We need a small mobile machine that bends cut reinforcing bar into stirrups, for building sites and small yards that still do it by hand at a bench. One worker runs it, with both hands on the bar. The bar is plain, 4 to 20 mm, 400 MPa yield, plus ribbed bar (500 MPa) up to 16 mm. A stirrup is three 90° corners and two 135° hooks, and he mustn't have to reset anything between a corner and a hook. Now and then he needs a 180° hook. Angles should repeat within about 2°. He also wants two side lengths set at once, anywhere from 250 to 650 mm. In thin bar, laid in a few at a time, I want 400 stirrups an hour.

It gets moved a lot, over concrete: through an 800 mm door, on to a site lift that takes 1.2 m, by two people, so no more than 160 kg ready to run. The bar should lie between 700 and 900 mm off the floor. Sites give us 380 V three-phase on long leads, so keep the running current under 6 A. Expect cement dust and mill scale everywhere, under a roof but not in a clean shop.

We'll build 800 a year and it has to cost us no more than about 1,500 euros each. You know us: a sheet-metal and machining shop. Tooling must pay for itself in the first year, so big press dies are out. Final assembly is two people with one lift table.

---

**What a 20 mm bar asks**

The thickest bar sets the machine. A round bar yields through its whole section at d³/6 times its yield stress: 20³/6 × 400 = 533 N m. I use 535. Ribbed 16 mm bar at 500 MPa needs 341 N m, so plain 20 mm governs.

Speed comes from the 400 stirrups an hour. Three corners and two hooks, out and back, are 1,080° of travel. At 28 to 29 rpm, or 172°/s, that takes 6.3 s. With two bars in the stack there are 18 s per pair, which leaves nearly 12 s for handling. At half the speed only 5 s would be left for five placings.

Bending at that speed takes 535 × 3.0 rad/s = 1.6 kW, or 1.8 kW at the motor with 90% efficiency. A standard 2.2 kW motor covers it at about 5 A. The next size, 3 kW, is rated at about 6.8 A, over the 6 A limit.

**Wrapping the bar and holding its tail**

I bend the bar round a 30 mm pin in the middle of a turning disc, and a blade on the disc wraps it round. The bar's other side needs a backstop. If I take the blade's force 60 mm from the axis, it is 535/0.06 = 9 kN. The backstop, 100 mm from the pin, takes about 5.5 kN, and the pin takes the sum, 14.5 kN.

A fixed backstop face is simplest, but the bar is drawn round the pin as it bends. For 20 mm bar the middle line has a radius of 25 mm, so 200° of disc pulls in 87 mm. The bar would scrape that far under 5.5 kN. I let the backstop's blade travel with the bar instead, over 88 mm, with a tension spring to bring it back on to a polyurethane buffer.

The backstop sits on a 76 x 22 arm of S355, centred 100 mm left of the pin. Its mid-height is 1 mm above the middle of a 20 mm bar, so a single bar pushes almost straight along it. Four M12 bolts clamp it through slots with 17 mm of travel, and the gap beside the pin runs from 6 to 23 mm. At 23 mm, where the heaviest bar is bent, the slot ends bear on the bolts, so the load doesn't depend on friction.

Pin and blades are 42CrMo4, hardened, because scale wears them. The pin's shank is 23.4 mm across at its relief: 14.5 kN × 11 mm / 1,255 mm³ is about 130 MPa. It lifts out by hand. The disc blade is screwed to a holder that is welded into the disc, so a worn blade can be changed.

**From 1,440 rpm to 29**

A worm gear of 50:1 would be compact, but at about 70% efficiency it gives 14.6 × 50 × 0.7 = 510 N m, which is too little. Hydraulics would add a pump, a tank and hoses. I use two V-belts (80 to 236 mm) and two spur stages, 18 to 72 and 12 to 51 teeth: 2.95 × 4 × 4.25 = 50.15. At 90% the disc gets about 658 N m. The belts wrap the small pulley by 141°.

Pin and blade both load the spindle, and what remains is the backstop's 5.5 kN, at bar height. With both bearings inside the gear box, the upper one would carry about 16 kN. So the cover grows a tower up to the table and holds the upper bearing there, 215 mm above the lower. Its load from the bar drops to 5.5 × 297/215 = 7.6 kN.

The tower hangs from the table by four M14 bolts, with a 90 mm spigot in a 10 mm head plate. Plug welds tie that plate to the backstop's base and to the guide bar welded to it, so the bar's push returns to the reducer through 10 mm plate and not through the 2.5 mm table alone.

Housing and cover are sand-cast grey iron. Whether the patterns pay back at 800 a year is still to be costed; a box welded from plate would need more handwork. The wheels are forged C45 with hardened teeth, and the pinions are cut in one piece with their shafts, then case hardened.

**Stopping at the angle**

A servo would stop more exactly, but with its drive and a gearbox for this torque it would take a large part of the 1,500 euros. I use a brake motor with two reversing contactors. An encoder of 600 pulses is coupled to the spindle itself, so a pulse is 0.6° and gear backlash stays out of the reading.

The disc runs on after the cut: 60 ms at full speed plus 50 ms of braking, about 15°. Brake wear shifts this, so the controller cuts early by the mean run-on of the last five bends to the same angle. Limit switches behind it cut each direction if it fails.

Both hands are on the bar, so feet start the bend. Two pedals call two preset angles, one for corners and one for hooks. They stand on a tray that folds down to the floor and closes up into the cabinet's front for moving.

**A cabinet without press dies**

A tube frame would need separate stops for doors and panels. I fold the posts and rails from 1.5 mm sheet so that each opening gets its own 12 mm rebate and lip. Laser and brake make them with no special tools. The rear panel's louvres use a standard turret tool. The floor stays open, so scale falls through.

The switchgear sits in a sheet box behind a door on a foam seal, against dust. The controller's face is closed by a clear film.

A 700 mm shelf, level with the disc, carries two length stops. The first flips over so the bar can reach the second. Their feet are 66 mm long and would keep two sides that far apart, so the second one's face stands 60 mm ahead of its foot, on a tongue that passes in front of the first one's foot.

Motor, belts, bearings, seals, pedals, switchgear, encoder, hinges and castors are bought.

**Putting it together**

The frame, table, belt guard, castors and tray are welded and painted first. Pedals, shelf, doors and switchgear follow. The motor comes in from the right and is jacked up through the open floor. The reducer is built aside: its wheels reach under the neighbouring shafts' upper bearings, so all three shafts are meshed first and lowered together. It rides in through the left side on the lift table, and two threaded rods wind it up to the head plate. Then come seal cap, disc, sensors with the last of the wiring, backstop, belts, panels and a trial bend.

**Against the brief**

- Bar 4 to 20 mm: met on torque, 658 against 535 N m; missed on pin size above 12 mm. A work-hardened 20 mm bar may need about 720, an estimate; the motor then runs above its rating for a moment.
- 400 stirrups an hour: to be tested with the guard fitted, as it takes time at every placing. Two bars at a time also mean 200 × 5 × 2 = 2,000 motor starts an hour; whether motor, brake, contactors and overload relay stand that must be worked out from their makers' data.
- Two angles without resetting: met, one on each pedal.
- 180° hooks: to be tested in 4 mm bar, where the blade loses about 14° of its 200° before it touches.
- Repeat within 2°: to be tested, also with a worn brake, as the controller's correction must keep up with the wear.
- Side lengths: met for sides that are equal or at least 66 − 60 = 6 mm apart; the stops reach from 202 to 708 mm from the pin's axis. Pin radius and bar add to that, so 12 mm bar on a 48 mm pin gets sides from 202 + 24 + 12 = 238 mm, against 250 asked, and 650 mm is well within reach. Missed for unequal sides closer than that 6 mm, as the first stop is itself 5 mm thick; a loose plate as thick as the difference, hung on one stop's face for the shorter side, must be added.
- Bar height 700 to 900 mm: met, 805 mm.
- Length 1.2 m: met, 1,082 mm. Door 800 mm: met, 500 mm with the tray up.
- Mass 160 kg: I estimate 120 to 135 kg dry, plus 3.5 kg of oil. That leaves about 21 kg for guard, hoods, larger disc and pin, swivel castors and shelf stiffeners: to be weighed with them.
- Running current under 6 A: met up to the motor's rating, about 5 A. In a work-hardened 20 mm bar, 5 × 720/658 = 5.5 A rests on an estimate and on full voltage: to be measured on a long lead. Each start draws several times that for a moment, which long leads must bear: to be tested.
- Dust: to be tested.
- 1,500 euros: not costed; bought units, castings and hours must be priced before release. The contactor drive, the folded frame and the bought units serve it.
- Tooling paid back in the first year at 800 machines: the sheet metal needs no press dies; the casting patterns, the wheels' forging dies and the mould for the controller's case must still be costed. Assembly by two people: to be tested on the first machines.

Some weak spots remain. The bending head has no guard, there is no mushroom stop button and the pedals have no hoods; all three must be fitted, and checked in the risk assessment, before we sell. A bar that falls off the table can press an open pedal and start the disc. A hood square to the tray would lean forward with it and leave most of the treadles open from above; it must reach back over them to the cabinet's front and still fold away, and its shape has yet to be worked out. The button must stand within the worker's reach, with its break contact in line with the door switches; its place and its cable have yet to be worked out. The guard must cover pin and blades, let the bar swing out and stop the disc when opened. It is opened for each of the five placings, so shutting it may take neither a hand off the bar nor a new START; a way to do that has yet to be found and tried. The 30 mm pin is four bar diameters only up to 7.5 mm bar. Larger pins fit, which keeps that rule up to 12 mm; thicker bar is bent tighter and may crack. 20 mm bar needs a pin of at least 4 × 20 = 80 mm, so the blades must stand 80/2 + 20 = 60 mm from its axis, not 38; disc, backstop, length stops and thin bar's lost angle must be worked out again. Above 16 mm Eurocode 2 asks seven diameters for ribbed bar; whether plain 20 mm bar needs that too, 7 × 20 = 140 mm, is to be settled first. The castors don't swivel, so the machine rolls only along its length. Turning in at a door or lift takes two braked swivel castors at one end; above a 63 mm wheel the frame leaves their heads only 75 − 63 = 12 mm, so it must make them room. The shelf overhangs its last posts by 344 mm and will dip up to about 6 mm under an 8 kg stack at its end; flats welded on edge beneath it must stiffen it, clear of the stops' clamp bars. Housing and cover are reamed together and can only be replaced as a pair.

Not yet in the model that follows:

- Holding up its release: guard, mushroom button, pedal hoods, pin of 80 mm or more, swivel castors, shelf stiffeners, plate for nearly equal sides.

design.py (build123d, millimetres) builds the pieces and their assembly, and ends with product, the parts list, where each made piece names the folder of its shop programs. Its other words: bodies: what moves as one, the first standing still; joins: how the copies of a body hold; joints: a tree, each at 0 in the pose drawn; stops: copies that meet at the end of a range; couples: gears, screws, belts and cables; followers: pushed along until they touch; rolls: how it runs on the floor; springs: their two ends; order: each copy with the way it comes from, and how far; show: about six seconds of the product at work; along: threaded on before the wire is fixed; yearly: how many are made in a year; spec: the ratings, loads, sizes and flows of such a product; drives: what moves each axis; tools: tool points with their payload; harnesses: wires and cables with their ends, holds and runs, cut to length; fills: oil, gas, sand, potting or vacuum in a vessel, not drawn; tolerances: datums, sizes and fits that matter, by piece. Part 1 of 6:

FILE: design.py
"""Digital rebar stirrup bender for bar of 4 to 20 mm: cabinet, bending head, reducer, length gauge, pedals and control."""
import functools
import math

from build123d import *


# ---------------------------------------------------------------- Cabinet
TABLE_L, TABLE_W, TABLE_Z, TABLE_SKIRT = 850, 500, 760, 43
TABLE_T, FRAME_T, PANEL_T, SKIN_T = 2.5, 1.5, 1, 0.8  # sheet thicknesses (the last for the screwed panels), and the inside bend radius of each
UNDER_TABLE = TABLE_Z - TABLE_T
EDGE_BREAK, EDGE_BRUSHED = 0.5, 0.2  # cut edges that a hand meets: the shelf's chamfer, and the radius to which those of thinner sheet are brushed, which is not drawn
CAB_L, CAB_W, CAB_Z = 790, 440, 75
SILL_Z, LINTEL_Z = 132, 657
REAR_LINTEL_Z = 728  # the rear opening reaches up past the belts
LEFT_POST, RIGHT_POST, POST_SIDE = 74, 64, 66
MID_POST_X, MID_POST_W = 53.5, 55
LEFT_BAY = (-CAB_L / 2 + LEFT_POST, MID_POST_X - MID_POST_W / 2)
RIGHT_BAY = (MID_POST_X + MID_POST_W / 2, CAB_L / 2 - RIGHT_POST)
LONG_RAIL, LONG_RAIL_X = RIGHT_BAY[1] - LEFT_BAY[0], (RIGHT_BAY[1] + LEFT_BAY[0]) / 2
SIDE_RAIL = CAB_W - 2 * POST_SIDE
REBATE, LIP, LIP_GAP = 12, 14, 2
RAIL_FLANGE = 25
TIE_X, TIE_W, TIE_H = 79, 40, 15
FOOT_PLATE_T, FOOT_TONGUE = 4, 14  # each plate reaches past its post, into a notch of the long rail
GUSSET, GUSSET_INSET = 55, 3.5
HEAD_PLATE_T = 10  # it carries the bar's push from the backstop back to the reducer
HEAD_PLATE = [(-155, -76), (72, -76), (72, 76), (-60, 150), (-155, 150)]  # about the spindle
WHEEL_D, WHEEL_W, WHEEL_X, FORK_L, FORK_W, FORK_T, AXLE_D = 63, 26, 352, 66, 36, 3, 8

# ---------------------------------------------------------------- Doors, panels, pedal tray
GAP = 2.5
LEFT_DOOR_Z = 345
LEFT_DOOR_W, RIGHT_DOOR_W = LEFT_BAY[1] - LEFT_BAY[0] - 2 * GAP, RIGHT_BAY[1] - RIGHT_BAY[0] - 2 * GAP
OPENING_H, REAR_OPENING_H = LINTEL_Z - SILL_Z, REAR_LINTEL_Z - SILL_Z
LEFT_DOOR_H, PANEL_H = LINTEL_Z - GAP - LEFT_DOOR_Z, OPENING_H - 2 * GAP
LEFT_X, RIGHT_X, PANEL_Z, REAR_PANEL_Z = sum(LEFT_BAY) / 2, sum(RIGHT_BAY) / 2, SILL_Z + OPENING_H / 2, SILL_Z + REAR_OPENING_H / 2
DOOR_SEAL, BOX_SEAL = (8, 4), 10  # foam strips: width and height on the lips behind the right door; side of those over and under the switch box
RIGHT_DOOR_DEPTH = REBATE - 2.6  # its flanges bite 1.4 into the foam
PANEL_SCREW = (21, 28)  # from the corner of the opening
STANDOFF_D, STANDOFF_L = 8.7, 14
LOUVRE_L, LOUVRE_W, LOUVRE_H = 80, 10, 5
LOUVRE_X, LOUVRE_Z, LOUVRE_PITCH, LOUVRE_ROWS = (-215, -75, 75, 215), 385, 17, 10
HINGE_R, HINGE_HALF, HINGE_PIN = 5, 26, 5
HINGE_Y = -CAB_W / 2 - HINGE_R
LEFT_HINGE_X, RIGHT_HINGE_X = LEFT_BAY[0] + GAP / 2, RIGHT_BAY[1] - GAP / 2
LEFT_HINGE_Z, RIGHT_HINGE_Z = (416, 591), (242, 545)
LEFT_SWING, RIGHT_SWING = 180, 175
LATCH_W, LATCH_T, LATCH_Z, LATCH_EDGE = 28, 6, 528, 46
LATCH_TOP, LATCH_SIDE, LATCH_NOSE = 25, 63, 70  # above and below the handle's axis
LATCH_SCREWS = (17, -55)
LEFT_LATCH_X, RIGHT_LATCH_X = LEFT_BAY[1] - GAP - LATCH_EDGE, RIGHT_BAY[0] + GAP + LATCH_EDGE
CAM_DEPTH, CAM_T, CAM_W, CAM_REACH = REBATE + FRAME_T + 0.5, 4, 20, 43  # the cam passes 0.5 behind the jamb's lip
CAM_LEAD = 1.5  # its bevel draws the door in against the seal
PLATE_X, PLATE_Z, PLATE_L, PLATE_W, PLATE_T, PLATE_RIVETS = 204, 357, 124, 84, 0.5, (115, 75)
INLET_X, INLET_Z = 208, 254
TRAY_TOP, TRAY_LIP, TRAY_LIP_L = 210, 12, 314  # the first is a height above the tray's hinge
TRAY_EDGE = Vector(TRAY_TOP - 2 * FRAME_T, HINGE_R + 2 * FRAME_T)  # the middle of the bend at its far edge, which lies on the floor when it is down
TRAY_ANGLE = round(math.degrees(math.atan2(TRAY_EDGE.Y, TRAY_EDGE.X) + math.acos((2 * FRAME_T - SILL_Z) / TRAY_EDGE.length)), 1)
TRAY_HINGE_X, TRAY_HINGE_L, TRAY_LEAF = 115, 40, 32
STEP_RIB_END, STEP_RIB_T = 150, 3  # the ribs carry the step under a foot
STEP_L, STEP_HEEL, STEP_NOSE, STEP_FOOT = 255, (18, 10), (170, 52), 188  # (above the hinge, out from the tray's face)
STEP_SLOPE = math.degrees(math.atan2(STEP_NOSE[1] - STEP_HEEL[1], STEP_NOSE[0] - STEP_HEEL[0]))
PEDAL_X, PEDAL_EAR, PEDAL_SOLE = 82.5, (25.5, 6.5), 3.5
PEDAL_FRONT, PEDAL_REAR, PEDAL_PIVOT, PEDAL_CORD_Z, PEDAL_STROKE = 18, 157, (136, 9), 12, 2.5
STEP_TIE = (16, 18)  # two holes for the cable tie: their spacing, and their place behind the nose

# ---------------------------------------------------------------- Bending head
SPINDLE_X, SPINDLE_Y = -192, 10
WORK_Z, BEND_RANGE = 805, 200  # a hook of 180 in 4 mm bar, with its lost motion and springback
DISC_D, DISC_T, DISC_HUB_D, DISC_HUB_Z = 160, 26, 70, 770
SQUARE, SQUARE_D, SQUARE_PLAY = 36, 46, 0.12  # the spindle drives the disc by a square DIN 79: across flats and corners, and its play; its flanks bear 80 MPa at 720 N m
SQUARE_PILOT, SQUARE_R, SQUARE_LEAD = 37, 3, 1  # the disc's hole: the broach's pilot, its corners, and the lead-in that clears the radius at the spindle's shoulder
DISC_SCREW_R, DISC_SCREW_L, DISC_SCREW_Z = 38, 16, WORK_Z - DISC_T / 2  # where the thread of its set screw begins, and the screw's length and height
SCREW_SEAT, SCREW_SEAT_L = (9, 0, 1), 12  # for that screw, cut like a keyseat in one flat of the square
PIN_D, PIN_H, PIN_SHANK_D, PIN_SHANK_L = 30, 82, 24, 32
SLIP, PIN_VENT = 0.02, 0.4  # play of the pin in the spindle; the flat that lets the air out of the pin's socket
EDGE_R = 2  # on the disc's rim and the blades' noses
BAR_GAP = 23
BLADE_Y, BLADE_Z, BLADE_H = SPINDLE_Y + PIN_D / 2 + BAR_GAP, WORK_Z + 1, 84
DISC_BLADE_X, DISC_BLADE_L, DISC_BLADE_T = -196, 80, 14
DISC_BLADE_SCREWS, DISC_BLADE_SEAT = [(40, 63), (21, 27), (59, 27)], (15, 8.5)
WELD_RELIEF = 8  # on the disc blade's back, over the holder's weld
HOLDER, HOLDER_H = [(0, 0), (70, 0), (70, 12), (30, 27), (0, 27)], 115  # its plan behind the blade
HOLDER_Y, HOLDER_Z = BLADE_Y + DISC_BLADE_T, WORK_Z - DISC_T - 7  # it passes through a notch in the disc's rim, with a bevel weld under a fillet of 8 above, and a fillet of 7 below
NOTCH, NOTCH_RELIEF = (DISC_BLADE_X - SPINDLE_X, HOLDER_Y - SPINDLE_Y), 10  # that notch's corner, and the hole in it
NOTCH_BEVEL = 10  # at 45 degrees under the disc blade, for the weld that the bar pulls on
BEVEL_START = (NOTCH[0] + NOTCH_BEVEL, NOTCH[1])  # from here it runs out into the corner's hole
SLIDE_X, SLIDE_L, SLIDE_T = -375, 163, 16
SLIDE_TRAVEL = 88  # the disc's whole range draws 87 of a 20 mm bar round the pin
STRIP_H, STRIP_PITCH, STRIP_SCREW_DOWN, STRIP_SEAT = 18, 46, 8, (12, 8)
STRIP_L = SLIDE_L - 6  # the disc can overrun its home by 16 before the holder meets blade or strip
STUD_X, STUD_Z = -328, 844
STUD_D, STUD_HEAD, STUD_FLATS, STUD_PLAY = 16, 22, (19, 5), 0.2
STUD_MOUTH = (10.5, 3)  # the counterbore that keeps the stud's thread under the blade's hard skin
BUFFER_D, BUFFER_L, BUFFER_THREAD = 16, 16, (5, 8)  # it takes the blade's return, 2 J at most, in 4 mm and with 1 kN
BUFFER_X, BUFFER_POCKET = STUD_X - STUD_D / 2 - BUFFER_L, (BUFFER_L, 25, 4.5)  # its foot; the room in which it bulges
BACK_X, BACK_L, BACK_T, BACK_Z = BUFFER_X - BUFFER_THREAD[1], 138, 20, 807
BACK_Y, BACK_H = BLADE_Y + SLIDE_T, BLADE_Z + BLADE_H - STRIP_H - BACK_Z
SPRING_D, SPRING_WIRE, SPRING_COILS, SPRING_FREE = 11, 1.2, 58, 88  # it pulls the blade back with 8 to 42 N
SPRING_Y, SPRING_Z = BACK_Y + BACK_T + 9, BLADE_Z + BLADE_H - STRIP_H / 2
SPRING_LUG, ANCHOR_X, ANCHOR = (15, 24, 6, 3), -236, (6, 10, 20)  # the lug's width, its reach below and above the spring, and thickness; the anchor's diameter, thread and reach
SPRING_X = BUFFER_X + SPRING_LUG[3]
SPRING_L = ANCHOR_X - ANCHOR[0] / 2 - SPRING_X - 0.3  # its hooks reach into the holes of lug and anchor, and are not drawn
NIPPLE_X, NIPPLE_Z, NIPPLE_THREAD, GREASE_GROOVE = -255, 862, 8, (106, 6, 1.5)
BASE_X, BASE_W, BASE_Y = -292, 64, 90
BASE_L, BASE_THREAD = TABLE_W / 2 - 2 * TABLE_T - BASE_Y, 24
ARM_W, ARM_T, ARM_TRAVEL, ARM_EDGE = 76, 22, 17, 1
ARM_Y = BACK_Y + BACK_T
ARM_BOLTS = [(x, y) for y in (165, 222) for x in (-20, 20)]
RIB_L, RIB_H, RIB_T, RIB_NOTCH = 55, 42, 10, (10, 30)  # the stud's head runs through its notch
GUIDE_X, GUIDE_W, GUIDE_Y, GUIDE_R = -317, 48, -30, 8
PEG_X, PEG_Y, PEG_D, PEG_H = -276, -64, 18, 36
CAP_D, CAP_T, CAP_CIRCLE, CAP_HOLE, CAP_SEAT = 132, 8, 112, 6, (10, 5.2)
SHIM = (72, 79.8, 1)  # under the cap's spigot: its thickness is chosen at assembly, from 0.2 to 2, to leave the end float
TOWER_BOLTS, TABLE_HOLE = 112, 83
PILOT_D, PILOT_H, PILOT_PLAY = 90, 4, 0.3  # the reducer's spigot in the head plate
PLUG_WELDS, PLUG_WELD_D = [(GUIDE_X, -10), (GUIDE_X, 55), (BASE_X, 130)], (14, 26)  # through table and head plate, under guide bar and backstop base

# ---------------------------------------------------------------- Length gauge
SHELF_X, SHELF_L, SHELF_W, SHELF_T = 307, 700, 160, 5
SHELF_POSTS = [(x, y) for x in (9, 313) for y in (-46, 46)]
SHELF_POST_D, SHELF_POST_H = 14, WORK_Z - SHELF_T - TABLE_Z
POST_THREADS = (15.5, 13)  # M6 below and M5 above
SLOT_Y, SLOT_X = 62, (38, 630)
STOP_X, STOP_T, STOP_H, STOP_FOOT, STOP_BOLTS = (22, 210), 5, 64, 66, (28, 54)
STOP_FRONT, STOP_BACK = 18, 80
STOP_NOSE = (60, 44)  # how far the second stop's face stands ahead of its foot, and the rear edge of the tongue that carries it past the first one's foot
STOP_FEET = (STOP_X[0], STOP_X[1] + STOP_NOSE[0])
FLAG_TOP, FLAG_PIVOT_Z, FLAG_PLAY, FLAG_POST = 59, 33, 0.2, (48, 76)  # the first stop flips over on its post, so that the bar can pass to the second
FLAG = [(6, 0), (46, 0), (66, 2), (80, 36), (70, FLAG_TOP), (19, FLAG_TOP)]
FLAG_REST = Vector(SHELF_W / 2 - EDGE_BREAK - SLOT_Y, FLAG_PIVOT_Z)  # flipped over, it lies on the shelf's rear edge
FLAG_SWING = round(180 + math.degrees(math.atan2(FLAG_REST.Y, FLAG_REST.X) - math.asin((FLAG_TOP - FLAG_PIVOT_Z) / FLAG_REST.length)), 1)
CLAMP_BAR = (46, 16, 8)

# ---------------------------------------------------------------- Reducer
SLOW_M, SLOW_TEETH, SLOW_SHIFT = 4, (12, 51), 0.4
FAST_M, FAST_TEETH = 2, (18, 72)
LAY_PINION, OUTPUT_GEAR = (SLOW_M, SLOW_TEETH[0], SLOW_SHIFT), (SLOW_M, SLOW_TEETH[1], -SLOW_SHIFT)
INPUT_PINION, LAY_GEAR = ((FAST_M, z, 0) for z in FAST_TEETH)
BACKLASH = 0.1
LAY_X = SLOW_M * sum(SLOW_TEETH) / 2
INPUT_X = LAY_X + FAST_M * sum(FAST_TEETH) / 2
LAY_TURN = 180 / SLOW_TEETH[0]
INPUT_TURN = 180 / FAST_TEETH[0] - LAY_TURN * FAST_TEETH[1] / FAST_TEETH[0]
BOX_Z, BOX_TOP, BOX_WALL, BOX_RIM, FLANGE_T = 521, 612, 5, 5, 8
DRAFT, POCKET_DRAFT, CAST_R, PAD_STOCK = 1, 1.5, 3, 4
BOX_PLAN = [(-116, -116), (185, -116), (256, -25), (256, 25), (170, 85), (45, 116), (-50, 116), (-116, 50)]  # behind its front
BOX_SCREWS = [(-90, -119), (35, -119), (160, -119), (240, -51), (232, 46), (110, 103), (-20, 119), (-119, 15)]
BOX_DOWELS, DOWEL_D = [(-123, -60), (190, 77)], 6  # their holes are reamed through cover and housing together
BOX_JACKS = [(-119, -87), (211, 61)]  # M6 in the cover, to press it off its dowels
BOX_EARS = BOX_SCREWS + BOX_DOWELS + BOX_JACKS
LUG_D, LUG_H, LUG_THREAD, DOWEL_DEPTH = 17, 18, 13, 10
FLOOR_Z, GASKET_T, LID_T = BOX_Z + BOX_WALL, 0.5, 6
LID_Z = BOX_TOP + GASKET_T
LUG_Z, SPOT_FACE = LID_Z + LID_T - 1.5, 18  # under the housing bolts' heads
TOWER_TOP, TOWER_D, TOWER_BORE, PILLAR_D, TOWER_WEB, TOWER_THREAD = UNDER_TABLE - HEAD_PLATE_T, 101, 89, 29, 9, 30  # diameters at the tower's foot
PILOT_TOP = TOWER_TOP + PILOT_H
COVER_X, COVER_Y, COVER_Z, COVER_L, COVER_H = 35, -119, 558, 262, 70
COVER_SCREWS, PAD_PLAN = (244, 52), [(x, COVER_Y - PAD_STOCK) for x in (BOX_PLAN[0][0], 180)] + BOX_PLAN[2:]  # the front wall is cast thicker, as a pad for the cover
COVER_T, COVER_THREAD, COVER_RIB, WINDOW, WINDOW_R = 6, 11.5, (-108, 8), (216, 30), 11  # ribs inside the wall (axis and radius) keep the bolt holes blind
RING_CORD, RING_PATH, RING_GROOVE = 3.55, (228, 44, 18), (4.8, 2.7)  # the O-ring round the window, squeezed 24%; its groove's middle line, width and depth
DRAIN, BREATHER, SENSOR_BOSSES = (62, -72), (75, -92), [(-19, 72), (19, 72)]
DRAIN_Z, BREATHER_Z, BRACKET_THREAD = 514, 624, 12
OIL_Z, OIL_LITRES = 598, 4  # it covers the fast pair, and 32 of the slow pair's 36
PORT_D, PORT_PITCH, PLUG_WASHER = 13.16, 1.337, (13.5, 18, 1.5)  # G1/4
BEARINGS = {"6010": (50, 80, 16, 59.6), "6207": (35, 72, 17, 46.8), "6205": (25, 52, 15, 33.6), "6204": (20, 47, 14, 28.6)}  # bore, outside, width, inner ring
SHOULDER, RING_ROOM, SEAL_BORE = 8, 1.5, 30  # behind a bearing's seat and a seal's
JOURNAL, SEAT, END_FLOAT = 0.01, 0.015, 0.3  # bearing fits: k5 on the shafts; H7 in the castings, so that the outer rings slide
TOP_SEAL, SMALL_SEAL = (50, 68, 8), (25, 40, 7)
SEAL_LEADS = {TOP_SEAL[0]: (SQUARE_D, 3.5), SMALL_SEAL[0]: (22.4, 3)}  # DIN 3760: small end and length of the cone that leads a lip on to its land
SEAT_LEAD, SEAT_LEAD_ANGLE = 1, 30  # at the mouths of the castings' seats for seals and bearings
TOP_BEARING_Z, TAIL_SEAL_Z, INPUT_SEAL_Z, LID_BOSS_Z, LID_BOSS_D = 725, 498, 631, 638, 63
SLOW_Z, SLOW_W, FAST_Z, FAST_W = 566, 36, 532, 24  # the wheels' lower faces and widths
SPINDLE_D, WHEEL_HUB = 45, (556, 606)
PRESS, SPINDLE_PRESS = 0.03, 0.04  # interference of the lay wheel and of the output wheel
CLIP_GROOVE = (42.5, 1.85)  # for a circlip DIN 471 45
OUTPUT_WEB, LAY_WEB, WEB_R, WEB_DRAFT = (68, 170, 11), (48, 126, 8), 5, 7  # hub, rim and thickness of each wheel's forged web
OUTPUT_HOLES, LAY_HOLES, WEB_HOLES = (60, 25), (43.5, 20), 6  # radius and size of the holes in the webs
TAIL_D, TAIL_Z, STUB_D, STUB_Z = 20, 455, 8, 441
BIG_KEY, SMALL_KEY, INPUT_KEY = (14, 9, 5.5, 3.8), (8, 7, 4, 3.3), (6, 6, 3.5, 2.8)  # ISO 773: width, height, depth in the shaft, in the hub
WHEEL_KEY_L, LAY_KEY_L, PULLEY_KEY_L = 45, 22, 36
WHEEL_KEY_Z, LAY_KEY_Z = sum(WHEEL_HUB) / 2, FAST_Z + FAST_W / 2 + 0.5
LAY_SEAT_D, INPUT_SEAT_D, INPUT_THREAD, INPUT_MOUTH, SPACER = 30, 20, 18, 10, (25.1, 33.5)
HOME_Z, HOME_R, HOME_T, HOME_HUB, HOME_HUB_H, SENSOR_GAP = 478, 45, 10, 44, 12, 2
HOME_TOP, HOME_SCREW_Z = HOME_T / 2 + HOME_HUB_H, (HOME_T + HOME_HUB_H) / 2
HOME_LOBE, HOME_RAMP = (-25, 15), 10  # the disc's angles between which the cam's lobe faces the sensor; the drive runs on 15 from there to home
LIMITS = {"reverse": (45, 11.5), "forward": (90, 194.5)}  # where each way's limit switch stands about the spindle, and the disc's angle at its ramp's foot; it opens 0.5 further on
LIMIT_LANDS, LIMIT_RAMP = (38, 41), 7.5  # the rollers' two lands, and the ramps' length
LIMIT_LIFTS = (LIMIT_LANDS[1] - LIMIT_LANDS[0], 0)  # at home the reverse switch is open, the forward one shut
CAM_FILLET, CAM_FLAT, CAM_FLAT_L, CAM_SCREW_L = 6, (8, 0, 1.5), 10, 12  # the set screw's flat on the spindle is cut like a keyseat
ROLLER_D, LIMIT_NOSE, LIMIT_BUSH, LIMIT_BODY, LIMIT_STROKE = 10, 15, 22, (16, 30, 40), 4  # a limit switch is set by its nuts to open after 0.8 of its stroke
BRACKET_Y, BRACKET_T, BRACKET_W, ENCODER_Z, BOSS_Z = 62, 2, 56, 416, 508
WING_X, WING_W = 72, 30  # the bracket's wings for the home sensor and the reverse limit switch
COUPLING_Z, COUPLING_L, COUPLING_HUB = ENCODER_Z + 10, 25, 9
SLEEVE_D, SLEEVE_WALL, SLEEVE_Z = 50, 1.5, (ENCODER_Z + BRACKET_T, HOME_Z - HOME_T / 2 - 3)
KEY_HOLE_D, KEY_HOLE_Z = 9, (COUPLING_Z + COUPLING_HUB / 2, COUPLING_Z + COUPLING_L - COUPLING_HUB / 2)  # to the coupling's clamp screws

# ---------------------------------------------------------------- Belt drive and motor
PULLEY_D = (80, 236)  # pitch diameters
GROOVE_W, GROOVE_TOP, GROOVE_DEEP, GROOVE_PITCH, PULLEY_W = 11, 2.75, 13.75, 15, 35  # SPA grooves
PULLEY_Z, PULLEY_HUB, END_WASHER_T = 645, 45, 4
PULLEY_RIM, INPUT_KEY_Z = (PULLEY_Z + PULLEY_HUB - PULLEY_W, PULLEY_Z + PULLEY_HUB), PULLEY_Z + PULLEY_HUB / 2
PULLEY_WEB, PULLEY_HOLES, PULLEY_DRAFT = (44, 205, 7), (63, 54, 5), 3  # the large pulley's hub, rim and web; radius, size and count of its holes
BELT_Z = [PULLEY_Z + PULLEY_HUB - PULLEY_W / 2 + k * GROOVE_PITCH / 2 for k in (-1, 1)]
MOTOR_X, MOTOR_Y, MOTOR_Z = 253, 60, PULLEY_Z  # axis and shaft shoulder
MOTOR_AXIS, MOTOR_FEET, MOTOR_FIRST_HOLE, MOTOR_SHAFT, MOTOR_FOOT_T = 100, (160, 140), 63, (28, 60), 14  # IEC 100L feet
MOTOR_WEB = 62  # from the axis to the outer face of a foot's web
MOTOR_CAP, MOTOR_CAP_SCREWS = (80, 4), [(33, 90 + 120 * k) for k in range(3)]  # its bearing cap: diameter and depth under the shoulder; radius and angle of the screws
MOTOR_BOX, MOTOR_BOX_Z, MOTOR_GLAND = (100, 155), -110, (-125, 0, -180)  # its terminal box: side and reach from the axis; the mouth of its gland
MOTOR_RPM, MOTOR_W = 1440, 2200
MOTOR_PLATE_Y, MOTOR_PLATE_Z = MOTOR_Y + MOTOR_AXIS, MOTOR_Z - MOTOR_FIRST_HOLE - MOTOR_FEET[1] / 2
MOTOR_PLATE_X, MOTOR_PLATE_H, MOTOR_PLATE_T, TAKE_UP = (TIE_X + TIE_W / 2, CAB_L / 2 - FRAME_T), 200, 3, 14
MOTOR_POST_W, MOTOR_POST_L, MOTOR_POST_VENT = 30, UNDER_TABLE - CAB_Z - FRAME_T - TIE_H, 20
MOTOR_BOLTS = [(MOTOR_X + i * MOTOR_FEET[0] / 2, MOTOR_PLATE_Z + k * MOTOR_FEET[1] / 2) for k in (-1, 1) for i in (-1, 1)]
JACK_X, JACK_Y, JACK_T, JACK_L = 132, MOTOR_PLATE_Y - 24, 6, 90
RATIO = PULLEY_D[1] / PULLEY_D[0] * FAST_TEETH[1] / FAST_TEETH[0] * SLOW_TEETH[1] / SLOW_TEETH[0]
TORQUE = round(0.9 * RATIO * MOTOR_W / (MOTOR_RPM * math.pi / 30))
BAR_MOMENT = 535  # N m to bend a 20 mm bar of 400 MPa

# ---------------------------------------------------------------- Belt guard
GUARD_BACK, GUARD_Z, GUARD_RELIEF = CAB_W / 2 - 5, 644, 0.5  # it is open at the back, where the rear panel closes it
GUARD_PLAN = [(-118, GUARD_BACK), (-118, -49), (-35, -132), (138, -132), (328, -25), (328, GUARD_BACK)]  # 20 clear of the large pulley
GUARD_NOTCH_Y, GUARD_POST_PLAY = CAB_W / 2 - REBATE - 4, 0.2  # it passes the lips of rear rail and rear post, and the motor post passes its floor
GUARD_PULLEY_HOLE, GUARD_MOTOR_HOLE = 256, 90  # both pulleys pass through its floor, so that reducer and motor each come out alone
VENT_WALL, VENT, VENT_PITCH, VENTS = 3, (70, 5), 12, 15  # slots that cool the belts
HATCH, HATCH_HUB, HATCH_SEAM = 276, 50, 0.5  # two plates close the large pulley's hole round its hub: across both, across the hub's room, and the seam between them
HATCH_SCREWS, CLINCH = (100, 258), (6.4, 8.7)
COLLAR_D, COLLAR_BORE, COLLAR_Z = 156, 40, MOTOR_Z - MOTOR_CAP[1]  # it closes the motor's hole over the whole take-up

# ---------------------------------------------------------------- Control
CTRL_X, CTRL_Z, CTRL_L, CTRL_W, CTRL_T, CTRL_WALL = 226, 557, 126, 122, 8, 2.5
CTRL_SCREWS, OVERLAY, OVERLAY_T, CTRL_CUTOUT = (114, 111), (103, 100), 0.5, (104, 100)
FOIL, FOIL_T, KEY_GAP = (106, 103), 0.2, 0.05  # a clear film closes the whole face; the keys are pressed through it
CTRL_GASKET_T, CTRL_SEAT = 1, 0.8  # the gasket under the case, free and squeezed
DISPLAYS, DISPLAY, WINDOW_T = [(6.5, 32), (6.5, 4.5)], (32, 19), 2
ROUND_KEYS, ROUND_KEY_D = [(37, 39.5 - 13.8 * k) for k in range(4)], 8
SQUARE_KEYS, SQUARE_KEY = [(1.5 + 18 * k, -29) for k in range(3)], 12
LAMPS = [(-34.5 + 18 * k, -15.5) for k in range(4)]
BOARD, BOARD_T, BOARD_Z, BOARD_SCREWS = (100, 96), 1.6, -3, [(x, y) for y in (-44, 44) for x in (-45.5, 45.5)]
BOARD_R, BOARD_PLUG = 2, (45, -10)
STRIP_NETS = ["PEDAL1", "PEDAL2", "GND", "GND", "+12V", "ENC_A", "ENC_B", "HOME", "FORWARD", "REVERSE", "AC1", "AC2"]  # on the board's plug and the terminal strip's first ways
SWITCH_X, SWITCH_Z, SWITCH_L, SWITCH_W, SWITCH_T, SWITCH_SCREWS = 224.5, 463, 93, 58, 10, 84
BEZEL_X, BEZEL, BUTTON, BUTTON_PITCH, BUTTON_STROKE = 10.5, (54, 51, 6), (20, 29), 22, 3
SWITCH_BODY = (66, 44, 36)
GEAR_BOX_DEPTH, GEAR_BOX_H, GEAR_FLANGE, GEAR_SCREWS = 110, 493, 21, (272, 400)  # the switchgear's box behind the right door
GEAR_BOX_W = RIGHT_DOOR_W + 1
GEAR_Y = -CAB_W / 2 + REBATE + FRAME_T + GEAR_BOX_DEPTH - PANEL_T
RAILS = [(202, 385, 220), (208, 230, 150), (163, 535, 90)]  # middle and length of the mounting rails: for the motor's switchgear, the terminals and the line contactor
RAIL_W, RAIL_H = 35, 7.5  # DIN rail 35 x 7.5
OVERLOAD_X, BREAKER_X, TERMINALS_X, PHASE_RELAY_X = 118, 270, RAILS[1][0], 181
CONTACTORS = [(168, RAILS[0][1]), (216, RAILS[0][1]), (146, RAILS[2][1])]  # forward, reverse and line
OVERLOAD, CONTACTOR, BREAKER = (45, 70, 55, 80, 36, 4, 10), (45, 75, 60, 82, 36, 6, 7), (54, 80, 45, 68, 45, 3, 18)  # width, height, shoulder, depth, nose, poles, pitch
TERMINALS, PHASE_RELAY = (119, 44, 34, 38, 14, 17, 7), (22.5, 75, 60, 75, 36, 3, 7)
TRANSFORMER_X, TRANSFORMER_Z, TRANSFORMER_H, TRANSFORMER_SCREWS = 250, 580, 65, (56, 70)
GEAR_GLANDS = {"left pedal": (105, 265), "right pedal": (105, 295), "encoder": (135, 305), "home": (162, 305), "forward limit": (188, 305), "reverse limit": (214, 305)}  # one for each cable
POWER_GLAND = (105, 480)  # for the motor's cable
SIDE_GLAND = (-135, 625)  # in the box's left wall
GLAND_SIZES, GLAND_BORES = {12: (15, 16.7, 22), 20: (24, 26.5, 28)}, (4.6, 5.8, 9.7)  # across flats, cap and height; bores when tightened on the thin, the thick and the motor's cable
EARTH_STUDS, DOOR_STUD = [(100, 550), (255, 170)], (305, 600)
BOX_BOND, FRAME_BOND, SITE_EARTH = (300, 162), (381, -100), (-280, 104)  # studs behind the box, in the right rail and outside the rear one
CORD_D, CLIP_D, CLIP_REACH, CLIP_T = 8.5, 8, 14, 1  # the clips squeeze the cord's sheath
DOOR_CLIPS, BOX_CLIP = [(INLET_X, 365), (285, 360)], (280, 270)  # where they hold it; between the last two it hangs in a loop
INTERLOCK_X, INTERLOCK_Z, TAB, TAB_T = (-20, 122), 628, (30, 15, 19), 2  # the tab's width, and its reach below and above the switch
INTERLOCK_BODY, INTERLOCK_BUSH, PLUNGER_D, PLUNGER_STROKE = (49, 17.5, 24), 6.5, 7, 3
TIE_MOUNT_H, RING_T = 5, 0.8
STUD_COLLAR = 1  # of a weld stud
LIMIT_TIE, LIMIT_TIE_TURN = (172, 52), 55  # under the housing, about the spindle
DOOR_TIES = {"control": (305, 500)}
BOX_TIES = {"control loop": (313, 265), "riser": (305, 440)}

BOTTOM, TOP = (Align.CENTER, Align.CENTER, Align.MIN), (Align.CENTER, Align.CENTER, Align.MAX)
PITCH = {3: 0.5, 4: 0.7, 5: 0.8, 6: 1, 8: 1.25, 10: 1.5, 12: 1.75, 14: 2}
CENTRES = {1.6: (3.35, 3.4), 2.5: (5.3, 5.2)}  # centre holes: pilot, mouth and depth
GROUND, SEALED, ROOT_R = "ground", "ground for a seal", 0.8  # mark the ground steps of a shaft; the radius at its other shoulders
FLIP = Rot(180, 0, 0)


# ================================================================ Sketches and cutters that many pieces share
def tan(degrees):
    return math.tan(math.radians(degrees))


def outline(points, radius=0):
    """A face with these corners, each rounded by its third number or else by radius."""
    face = Face(Wire.make_polygon([(*p[:2], 0) for p in points]))
    face = face if face.normal_at().Z > 0 else Face(Wire.make_polygon([(*p[:2], 0) for p in reversed(points)]))
    radii = {p[:2]: (*p, radius)[2] for p in points}
    for r in sorted(set(radii.values()) - {0}):
        face = face.fillet_2d(r, [face.vertices().sort_by_distance(p)[0] for p in radii if radii[p] == r])
    return face


def folded(points, t):
    """The section of a folded sheet: one face follows the points, the metal lies to their left (t > 0) or right, inside radii are t."""
    p = [Vector(*q) for q in points]
    ways = [(b - a).normalized() for a, b in zip(p, p[1:])]
    across = [Vector(-w.Y, w.X) * t for w in ways]
    edges = [Edge.make_line(p[0], p[0] + across[0]), Edge.make_line(p[-1], p[-1] + across[-1])]
    for side in (0, 1):
        here = p[0] + across[0] * side
        for corner, a, b, na, nb in zip(p[1:], ways, ways[1:], across, across[1:]):
            corner += (na + nb) * (side / (1 + a.dot(b)))
            r = abs(t) * (2 if (a.cross(b).Z * t > 0) != bool(side) else 1)
            half = a.get_angle(b) / 2
            start, end = corner - a * r * tan(half), corner + b * r * tan(half)
            middle = corner + (b - a).normalized() * r * (1 / math.cos(math.radians(half)) - 1)
            edges += [Edge.make_line(here, start), Edge.make_three_point_arc(start, middle, end)]
            here = end
        edges.append(Edge.make_line(here, p[-1] + across[-1] * side))
    return Face(Wire.combine(edges)[0])


def pan(length, width, depth, t, short=()):
    """A sheet with its outer face on z = 0 and four flanges folded down, closed at the corners but for a seam of 0.3. Those at the angles in short end where a further bend begins."""
    with BuildPart() as part:
        Box(length - 4 * t, width - 4 * t, t, align=TOP)
        for turn, span, reach, wing in ((0, length, width, 0), (90, width, length, t + 0.3), (180, length, width, 0), (270, width, length, t + 0.3)):
            deep = depth - t if turn in short else depth
            flange = folded([(reach / 2 - 3 * t, 0), (reach / 2, 0), (reach / 2, -deep)], -t)
            extrude(Rot(0, 0, turn) * (Plane.YZ * flange), span / 2 - 2 * t, both=True)
            with Locations(Rot(0, 0, turn) * Pos(0, (reach - t) / 2, -2.5 * t)):
                Box(span - 2 * wing, t, deep - 2.5 * t, align=TOP)
    return part.part


def turned(profile):
    """The half section of a round piece from corners (diameter, z) or (diameter, z, radius), to revolve about Z."""
    return Plane.XZ * outline([(d / 2, *rest) for d, *rest in profile])


def step_corners(steps, lead=1, root=0):
    """The outside of a shaft from (diameter, from z, to z) rows, lowest first. Each step has a lead-in, a seal's land a long one; at its shoulder a ground one has a relief DIN 509 E 0.8 x 0.3, any other the root radius."""
    points, sizes = [], [0, *(row[0] for row in steps), 0]
    for (d, low, high, *ground), below, above in zip(steps, sizes, sizes[2:]):
        for z, inward, other in ((low, 1, below), (high, -1, above)):
            edge = min(lead, (d - other) / 8)
            if abs(d - other) < 1:
                end = [(d, z + inward * 0.4)]
            elif d > other:
                tip, length = SEAL_LEADS[round(d)] if SEALED in ground else (d - 2 * edge, edge)
                end = [(tip, z), (d, z + inward * length)]
            elif ground:
                end = [(d - 0.6, z, 0.8), (d - 0.6, z + inward * 1.4), (d, z + inward * 2.5)]
            else:
                end = [(d, z, root)]
            points += end[::inward]
    return [p for p, following in zip(points, points[1:] + [()]) if p[:2] != following[:2]]


def stepped(steps, lead=1, root=0):
    """The half section of such a shaft."""
    return turned([(0, steps[0][1]), *step_corners(steps, lead, root), (0, steps[-1][2])])


def bore_corners(d, low, high, lead=1):
    """A bore with a lead-in at each end, from below upward."""
    return [(d + 2 * lead, low), (d, low + lead), (d, high - lead), (d + 2 * lead, high)]


def centre_hole(pilot):
    """DIN 332 A, down from z = 0."""
    mouth, deep = CENTRES[pilot]
    cone = (mouth - pilot) / 2 / tan(30)
    return revolve(turned([(0, 0), (mouth, 0), (pilot, -cone), (pilot, -deep), (0, -deep - 0.3 * pilot)]), Axis.Z, mode=Mode.PRIVATE)


@functools.cache
def tapped(d, depth):
    """A blind tapped hole down from z = 0, with its core hole and the drill's point."""
    core, drilled = round(d - PITCH[d], 1), depth + 2.5 * PITCH[d]
    return revolve(turned([(0, 0), (d, 0), (d, -depth), (core, -depth), (core, -drilled), (0, -drilled - 0.3 * core)]), Axis.Z, mode=Mode.PRIVATE)


def key_place(d, key, z):
    return Plane((d / 2 - key[2], 0, z), (0, 0, 1), (1, 0, 0)).location


def keyseat(d, key, z, length):
    """The outline of a round-ended keyseat on a shaft of diameter d, at its floor and facing out."""
    with BuildSketch() as sketch:
        SlotOverall(length, key[0])
    return key_place(d, key, z) * sketch.sketch


def keyway(d, key):
    """The section of a keyway in a hub of bore d."""
    return outline([(0, -key[0] / 2), (d / 2 + key[3], -key[0] / 2), (d / 2 + key[3], key[0] / 2), (0, key[0] / 2)])


def tip_d(m, z, shift):
    return m * (z + 2 + 2 * shift)


@functools.cache
def tooth_gaps(m, z, shift):
    """What the hob takes from the blank of a 20 degree spur gear, with a tooth on +X."""
    sin, cos, r, nose = math.sin(math.radians(20)), math.cos(math.radians(20)), m * z / 2, 0.3 * m
    half, deep, tip = math.pi * m / 4 - shift * m * tan(20) + BACKLASH / 2, (1.25 - shift) * m - nose, tip_d(m, z, shift) / 2 + 0.2
    land = half - deep * tan(20) - nose / cos

    def touch(reach, normal, travel):
        x, y = reach * math.cos(math.radians(normal)), r - reach * math.sin(math.radians(normal))
        return math.hypot(x, y), math.pi / z - math.atan2(x, y) + travel / r

    root = [touch(deep / math.sin(math.radians(a)) + nose, a, deep / tan(a) - land) for a in (90, 65, 45, 30)]
    first, last = deep / sin + nose, r * sin - math.sqrt(tip**2 - (r * cos) ** 2)
    flank = root + [touch(d, 20, d / cos - half) for d in (first + (last - first) * f for f in (0, 0.3, 0.5, 0.68, 0.85, 1))]
    at = lambda radius, angle: Vector(radius * math.cos(angle), radius * math.sin(angle))
    edges = []
    for k in range(z):
        middle = 2 * math.pi * k / z
        up, down = [at(q, middle - a) for q, a in flank], [at(q, middle + a) for q, a in reversed(flank)]
        edges += [Edge.make_spline(up), Edge.make_three_point_arc(up[-1], at(tip, middle), down[0]), Edge.make_spline(down),
                  Edge.make_three_point_arc(down[-1], at(flank[0][0], middle + math.pi / z), at(flank[0][0], middle + 2 * math.pi / z - flank[0][1]))]
    return Face(Wire.make_circle(tip + 1), [Wire(edges)])


def corners(length, width):
    return [(i * length / 2, k * width / 2) for k in (-1, 1) for i in (-1, 1)]


def polar(radius, angle):
    return radius * math.cos(math.radians(angle)), radius * math.sin(math.radians(angle))


# ================================================================ Frame
def make_table():
    with BuildPart() as part:
        add(pan(TABLE_L, TABLE_W, TABLE_SKIRT, TABLE_T))
        with Locations((SPINDLE_X, SPINDLE_Y)):
            Hole(TABLE_HOLE / 2)
            with GridLocations(TOWER_BOLTS, TOWER_BOLTS, 2, 2):
                Hole(15.5 / 2)
            with PolarLocations(CAP_CIRCLE / 2, 4):
                Hole(7 / 2)
        with Locations(*SHELF_POSTS):
            Hole(6.6 / 2)
        with Locations(*PLUG_WELDS):
            Hole(PLUG_WELD_D[0] / 2)
    return part.part


def make_head_plate():
    with BuildPart() as part:
        extrude(outline(HEAD_PLATE, 12), HEAD_PLATE_T)
        Hole((PILOT_D + PILOT_PLAY) / 2)
        with GridLocations(TOWER_BOLTS, TOWER_BOLTS, 2, 2):
            Hole(15.5 / 2)
        with PolarLocations(CAP_CIRCLE / 2, 4):
            Hole(5 / 2)  # M5
        with Locations(*[(x - SPINDLE_X, y - SPINDLE_Y) for x, y in PLUG_WELDS]):
            Hole(PLUG_WELD_D[1] / 2)
    return part.part


def corner_post(face, lintel=LINTEL_Z):
    """Its corner stands on the Z axis; the lips end short of the rails' lips."""
    section = [(REBATE, POST_SIDE + LIP), (REBATE, POST_SIDE), (0, POST_SIDE), (0, 0), (face, 0), (face, REBATE), (face + LIP, REBATE)]
    with BuildPart() as part:
        extrude(folded(section, FRAME_T), UNDER_TABLE - CAB_Z, dir=(0, 0, 1))
        for plan, top in (((20, 100), LINTEL_Z), ((100, 20), lintel)):
            for low, high in ((CAB_Z, SILL_Z + LIP + LIP_GAP), (top - LIP - LIP_GAP, UNDER_TABLE)):
                with Locations((REBATE - FRAME_T, REBATE - FRAME_T, low - CAB_Z)):
                    Box(*plan, high - low, align=Align.MIN, mode=Mode.SUBTRACT)
    return part.part


def make_front_left_post():
    return corner_post(LEFT_POST)


def make_rear_left_post():
    with BuildPart() as part:
        add(corner_post(LEFT_POST, REAR_LINTEL_Z))
        mirror(about=Plane.XZ, mode=Mode.REPLACE)
    return part.part


def make_front_right_post():
    with BuildPart() as part:
        add(corner_post(RIGHT_POST))
        mirror(about=Plane.YZ, mode=Mode.REPLACE)
    return part.part


def make_rear_right_post():
    with BuildPart() as part:
        add(corner_post(RIGHT_POST, REAR_LINTEL_Z), rotation=(0, 0, 180))
    return part.part


def make_middle_post():
    w, height = MID_POST_W / 2, OPENING_H
    with BuildPart() as part:
        extrude(folded([(-w - LIP, REBATE), (-w, REBATE), (-w, 0), (w, 0), (w, REBATE), (w + LIP, REBATE)], FRAME_T), height, dir=(0, 0, 1))
        with Locations((0, REBATE - FRAME_T, 0), (0, REBATE - FRAME_T, height - LIP - LIP_GAP)):
            Box(100, 10, LIP + LIP_GAP, align=(Align.CENTER, Align.MIN, Align.MIN), mode=Mode.SUBTRACT)
    return part.part


def rail(length, height):
    """Its face lies on z = 0, from the flange at y = 0 to the rebate."""
    with BuildPart() as part:
        section = folded([(0, -RAIL_FLANGE), (0, 0), (height, 0), (height, -REBATE), (height + LIP, -REBATE)], -FRAME_T)
        extrude(Plane.YZ * section, length / 2, both=True)
    return part.part


def make_long_bottom_rail():
    with BuildPart() as part:
        add(rail(LONG_RAIL, SILL_Z - CAB_Z))
        with GridLocations(LONG_RAIL, 0, 2, 1):
            Box(2 * FOOT_TONGUE, 2 * FOOT_PLATE_T, 2 * RAIL_FLANGE, mode=Mode.SUBTRACT)
    return part.part


def make_side_bottom_rail():
    return rail(SIDE_RAIL, SILL_Z - CAB_Z)


def make_long_top_rail():
    return rail(LONG_RAIL, UNDER_TABLE - LINTEL_Z)


def make_rear_top_rail():
    return rail(LONG_RAIL, UNDER_TABLE - REAR_LINTEL_Z)


def make_side_top_rail():
    return rail(SIDE_RAIL, UNDER_TABLE - LINTEL_Z)


def make_cross_tie():
    with BuildPart() as part:
        section = folded([(-TIE_W / 2, 0), (-TIE_W / 2, TIE_H), (TIE_W / 2, TIE_H), (TIE_W / 2, 0)], -FRAME_T)
        extrude(Plane.XZ * section, CAB_W / 2 - 2 * FRAME_T, both=True)
    return part.part


def foot_plate(face):
    """It bears the whole of the castor's fork. Its corner lies in the post's; slot and notch pass the post's returns."""
    x, y, t = face - FRAME_T, POST_SIDE - FRAME_T, FOOT_PLATE_T
    slot = [(x - t, 0), (x - t, REBATE, 1.5), (x, REBATE, 1.5), (x, -FRAME_T)]
    tongue = [(x + FOOT_TONGUE, -FRAME_T), (x + FOOT_TONGUE, FORK_W, 6), (x - FOOT_TONGUE, y, 6)]
    with BuildPart() as part:
        extrude(outline([(0, 0, 2), *slot, *tongue, (REBATE, y), (REBATE, y - 2), (0, y - 2)]), t / 2, both=True)
    return part.part


def make_left_foot_plate():
    return foot_plate(LEFT_POST)


def make_right_foot_plate():
    return foot_plate(RIGHT_POST)


def make_gusset():
    with BuildPart() as part:
        extrude(outline([(0, 0), (GUSSET, 0), (GUSSET, 10), (10, GUSSET), (0, GUSSET)], 2), FRAME_T / 2, both=True)
        with Locations((PANEL_SCREW[0] - GUSSET_INSET, PANEL_SCREW[1] - GUSSET_INSET)):
            Hole(STANDOFF_D / 2)
    return part.part


def make_motor_post():
    with BuildPart() as part:
        with BuildSketch():
            RectangleRounded(TIE_W, MOTOR_POST_W, 2 * FRAME_T)
            RectangleRounded(TIE_W - 2 * FRAME_T, MOTOR_POST_W - 2 * FRAME_T, FRAME_T, mode=Mode.SUBTRACT)
        extrude(amount=MOTOR_POST_L)
        with Locations(Pos(0, MOTOR_POST_W / 2, MOTOR_POST_VENT) * Rot(-90, 0, 0)):
            Hole(5 / 2, 3)  # vent for welding
    return part.part

def make_motor_plate():
    h, length = MOTOR_PLATE_H / 2, MOTOR_PLATE_X[1] - MOTOR_PLATE_X[0]
    with BuildPart() as part:
        extrude(Plane.YZ * folded([(25, -h), (0, -h), (0, h), (25, h)], -MOTOR_PLATE_T), length, dir=(1, 0, 0))
        with BuildSketch(Plane.XZ):
            with Locations(*[(x - MOTOR_PLATE_X[0], z - MOTOR_PLATE_Z) for x, z in MOTOR_BOLTS]):
                SlotCenterToCenter(2 * TAKE_UP, 11)
            with Locations((MOTOR_X - MOTOR_PLATE_X[0], 0)):
                RectangleRounded(150, 80, 20)
        extrude(amount=-MOTOR_PLATE_T, mode=Mode.SUBTRACT)
    return part.part


def make_jack_lug():
    with BuildPart() as part:
        with BuildSketch():
            with Locations((0, MOTOR_PLATE_Y - JACK_Y)):
                RectangleRounded(40, MOTOR_PLATE_Y - JACK_Y + 14, 1.5, align=(Align.CENTER, Align.MAX))
        extrude(amount=JACK_T)
        Hole(11 / 2)
    return part.part


def make_switch_box():
    """Its back lies on z = 0; seen from the door, x runs to the left."""
    place = lambda x, z: (RIGHT_X - x, z - PANEL_Z)
    with BuildPart() as part:
        half = GEAR_BOX_W / 2
        add(pan(GEAR_BOX_W, GEAR_BOX_H, GEAR_BOX_DEPTH - PANEL_T, PANEL_T, short=(90, 270)))
        for i in (-1, 1):
            flange = folded([(i * half, 4 - GEAR_BOX_DEPTH), (i * half, PANEL_T - GEAR_BOX_DEPTH), (i * (half + GEAR_FLANGE), PANEL_T - GEAR_BOX_DEPTH)], -i * PANEL_T)
            extrude(Plane.XZ * flange, GEAR_BOX_H / 2 - 2 * PANEL_T, both=True)
        with GridLocations(*GEAR_SCREWS, 2, 2):
            Hole(7 / 2)
        with Locations(*[place(x + k * (length / 2 - 8), z) for x, z, length in RAILS for k in (-1, 1)],
                       *[place(TRANSFORMER_X + x, TRANSFORMER_Z + z) for x, z in corners(*TRANSFORMER_SCREWS)]):
            Hole(4.5 / 2, PANEL_T)
        with Locations(*[place(*p) for p in GEAR_GLANDS.values()]):
            Hole(12.5 / 2, PANEL_T)
        with Locations(place(*POWER_GLAND)):
            Hole(20.5 / 2, PANEL_T)
        with Locations(Pos(half, SIDE_GLAND[1] - PANEL_Z, SIDE_GLAND[0] - GEAR_Y - PANEL_T) * Rot(0, 90, 0)):
            Hole(12.5 / 2, PANEL_T)
        with Locations(*[place(*p) for p in EARTH_STUDS]):
            Hole(6.6 / 2, PANEL_T)
    return part.part


def make_interlock_tab():
    width, below, above = TAB
    with BuildPart() as part:
        extrude(outline([(-width / 2, -below, 6), (width / 2, -below, 6), (width / 2, above), (-width / 2, above)], 1), -TAB_T)
        Hole(12.5 / 2)
    return part.part


def make_castor_fork():
    high = CAB_Z - WHEEL_D / 2
    with BuildPart() as part:
        extrude(Plane.YZ * folded([(-FORK_W / 2, -12), (-FORK_W / 2, high), (FORK_W / 2, high), (FORK_W / 2, -12)], -FORK_T), FORK_L / 2, both=True)
        with BuildSketch(Plane.XZ):
            with BuildLine():
                Polyline(polar(10, 210), (-FORK_L / 2, high - 6), (-FORK_L / 2, high), (FORK_L / 2, high), (FORK_L / 2, high - 6), polar(10, -30))
                ThreePointArc(polar(10, -30), (0, -10), polar(10, 210))
            make_face()
        extrude(amount=FORK_W, both=True, mode=Mode.INTERSECT)
        with Locations(Rot(90, 0, 0)):
            Cylinder(AXLE_D / 2, FORK_W)
        for side in (90, -90):
            with Locations(Rot(side, 0, 0) * Pos(0, 0, FORK_W / 2)):
                Cone(6.5, 5, 3, align=BOTTOM)
    return part.part


def make_castor_wheel():
    w, hub = WHEEL_W / 2, FORK_W / 2 - FORK_T - 0.3
    half = [(AXLE_D + 0.2, hub), (20, hub), (22, 7), (46, 7), (50, w), (WHEEL_D, w)]
    with BuildPart() as part:
        revolve(turned(half + [(d, -z) for d, z in reversed(half)]), Axis.Z)
        fillet([e for e in part.edges().filter_by(GeomType.CIRCLE) if e.radius > WHEEL_D / 2 - 0.1], 4)
    return part.part


# ================================================================ Doors, panels and pedal tray
def panel_screws(width, height):
    return corners(width - 2 * PANEL_SCREW[0], height - 2 * PANEL_SCREW[1])


def plain_panel(width, height):
    with BuildPart() as part:
        add(pan(width - 2 * GAP, height - 2 * GAP, REBATE, SKIN_T))
        with Locations(*panel_screws(width, height)):
            Hole(6.6 / 2)
    return part.part


def make_side_panel():
    return plain_panel(SIDE_RAIL, OPENING_H)


def louvre(lift):
    """The hood's underside (lift 0) or top; it opens toward -y."""
    with BuildPart() as part:
        extrude(Plane.YZ * outline([(-LOUVRE_W / 2, 0), (LOUVRE_W / 2, 0), (LOUVRE_W / 2, lift + 0.01), (-LOUVRE_W / 2, lift + LOUVRE_H)]), LOUVRE_L / 2, both=True)
        ends = [(-LOUVRE_L / 2, 0), (LOUVRE_L / 2, 0), (LOUVRE_L / 2, lift + 0.01), (LOUVRE_L / 2 - LOUVRE_H - 1, lift + LOUVRE_H + 1),
                (LOUVRE_H + 1 - LOUVRE_L / 2, lift + LOUVRE_H + 1), (-LOUVRE_L / 2, lift + 0.01)]
        extrude(Plane.XZ * outline(ends), LOUVRE_W, both=True, mode=Mode.INTERSECT)
    return part.part


def louvre_rows():
    return [LOUVRE_Z - REAR_PANEL_Z + LOUVRE_PITCH * (k - (LOUVRE_ROWS - 1) / 2) for k in range(LOUVRE_ROWS)]


def make_rear_panel():
    hood, opening = louvre(SKIN_T), louvre(0)
    with BuildPart() as part:
        add(plain_panel(LONG_RAIL, REAR_OPENING_H))
        with Locations(*[(x, y, -SKIN_T) for x in LOUVRE_X for y in louvre_rows()]):
            add(hood)
            add(opening, mode=Mode.SUBTRACT)
    return part.part


def latch_holes(x, y):
    return [(x, y, 14.5)] + [(x, y + dy, 4.5) for dy in LATCH_SCREWS]


def make_left_door():
    with BuildPart() as part:
        add(pan(LEFT_DOOR_W, LEFT_DOOR_H, REBATE, PANEL_T))
        for x, y, d in latch_holes(LEFT_LATCH_X - LEFT_X, LATCH_Z - LEFT_DOOR_Z - LEFT_DOOR_H / 2):
            with Locations((x, y)):
                Hole(d / 2)
    return part.part


def make_right_door():
    place = lambda x, z: (x - RIGHT_X, z - PANEL_Z)
    with BuildPart() as part:
        add(pan(RIGHT_DOOR_W, PANEL_H, RIGHT_DOOR_DEPTH, PANEL_T))
        with BuildSketch():
            for x, y, d in latch_holes(*place(RIGHT_LATCH_X, LATCH_Z)):
                with Locations((x, y)):
                    Circle(d / 2)
            with Locations(place(CTRL_X, CTRL_Z)):
                RectangleRounded(*CTRL_CUTOUT, 3)
                with GridLocations(*CTRL_SCREWS, 2, 2):
                    Circle(4.5 / 2)
            with Locations(place(SWITCH_X, SWITCH_Z)):
                RectangleRounded(SWITCH_BODY[0] + 1, SWITCH_BODY[1] + 1, 2)
                with GridLocations(SWITCH_SCREWS, 0, 2, 1):
                    Circle(3.4 / 2)
            with Locations(place(PLATE_X, PLATE_Z)), GridLocations(*PLATE_RIVETS, 2, 2):
                Circle(3.1 / 2)
            with Locations(place(INLET_X, INLET_Z)):
                Circle(14 / 2)
        extrude(amount=-PANEL_T, mode=Mode.SUBTRACT)
    return part.part


def make_door_seal():
    """It is stuck on the lips round the right door's opening, at z = 0."""
    with BuildPart() as part:
        with BuildSketch():
            Rectangle(RIGHT_BAY[1] - RIGHT_BAY[0] - 2 * FRAME_T, OPENING_H - 2 * FRAME_T)
            offset(amount=-DOOR_SEAL[0], mode=Mode.SUBTRACT)
        extrude(amount=DOOR_SEAL[1])
    return part.part


def make_box_seal():
    """It closes the slot between the switch box and a rail's lip."""
    with BuildPart() as part:
        Box(GEAR_BOX_W, BOX_SEAL, BOX_SEAL, align=TOP)
    return part.part


def make_rating_plate():
    with BuildPart() as part:
        with BuildSketch():
            RectangleRounded(PLATE_L, PLATE_W, 1)
            with GridLocations(*PLATE_RIVETS, 2, 2):
                Circle(3.1 / 2, mode=Mode.SUBTRACT)
        extrude(amount=PLATE_T)
    return part.part


def hinge_barrel():
    """A drop-shaped section whose tip points along +X; either flank is welded to the sheet."""
    with BuildSketch() as sketch:
        with BuildLine():
            Polyline(polar(HINGE_R, 60), (2 * HINGE_R, 0), polar(HINGE_R, -60))
            ThreePointArc(polar(HINGE_R, -60), (-HINGE_R, 0), polar(HINGE_R, 60))
        make_face()
    return sketch.sketch


def make_hinge_pin():
    with BuildPart() as part:
        extrude(hinge_barrel(), -HINGE_HALF, dir=(0, 0, 1))
        Cylinder(HINGE_PIN / 2 - 0.05, 15, align=BOTTOM)
    return part.part
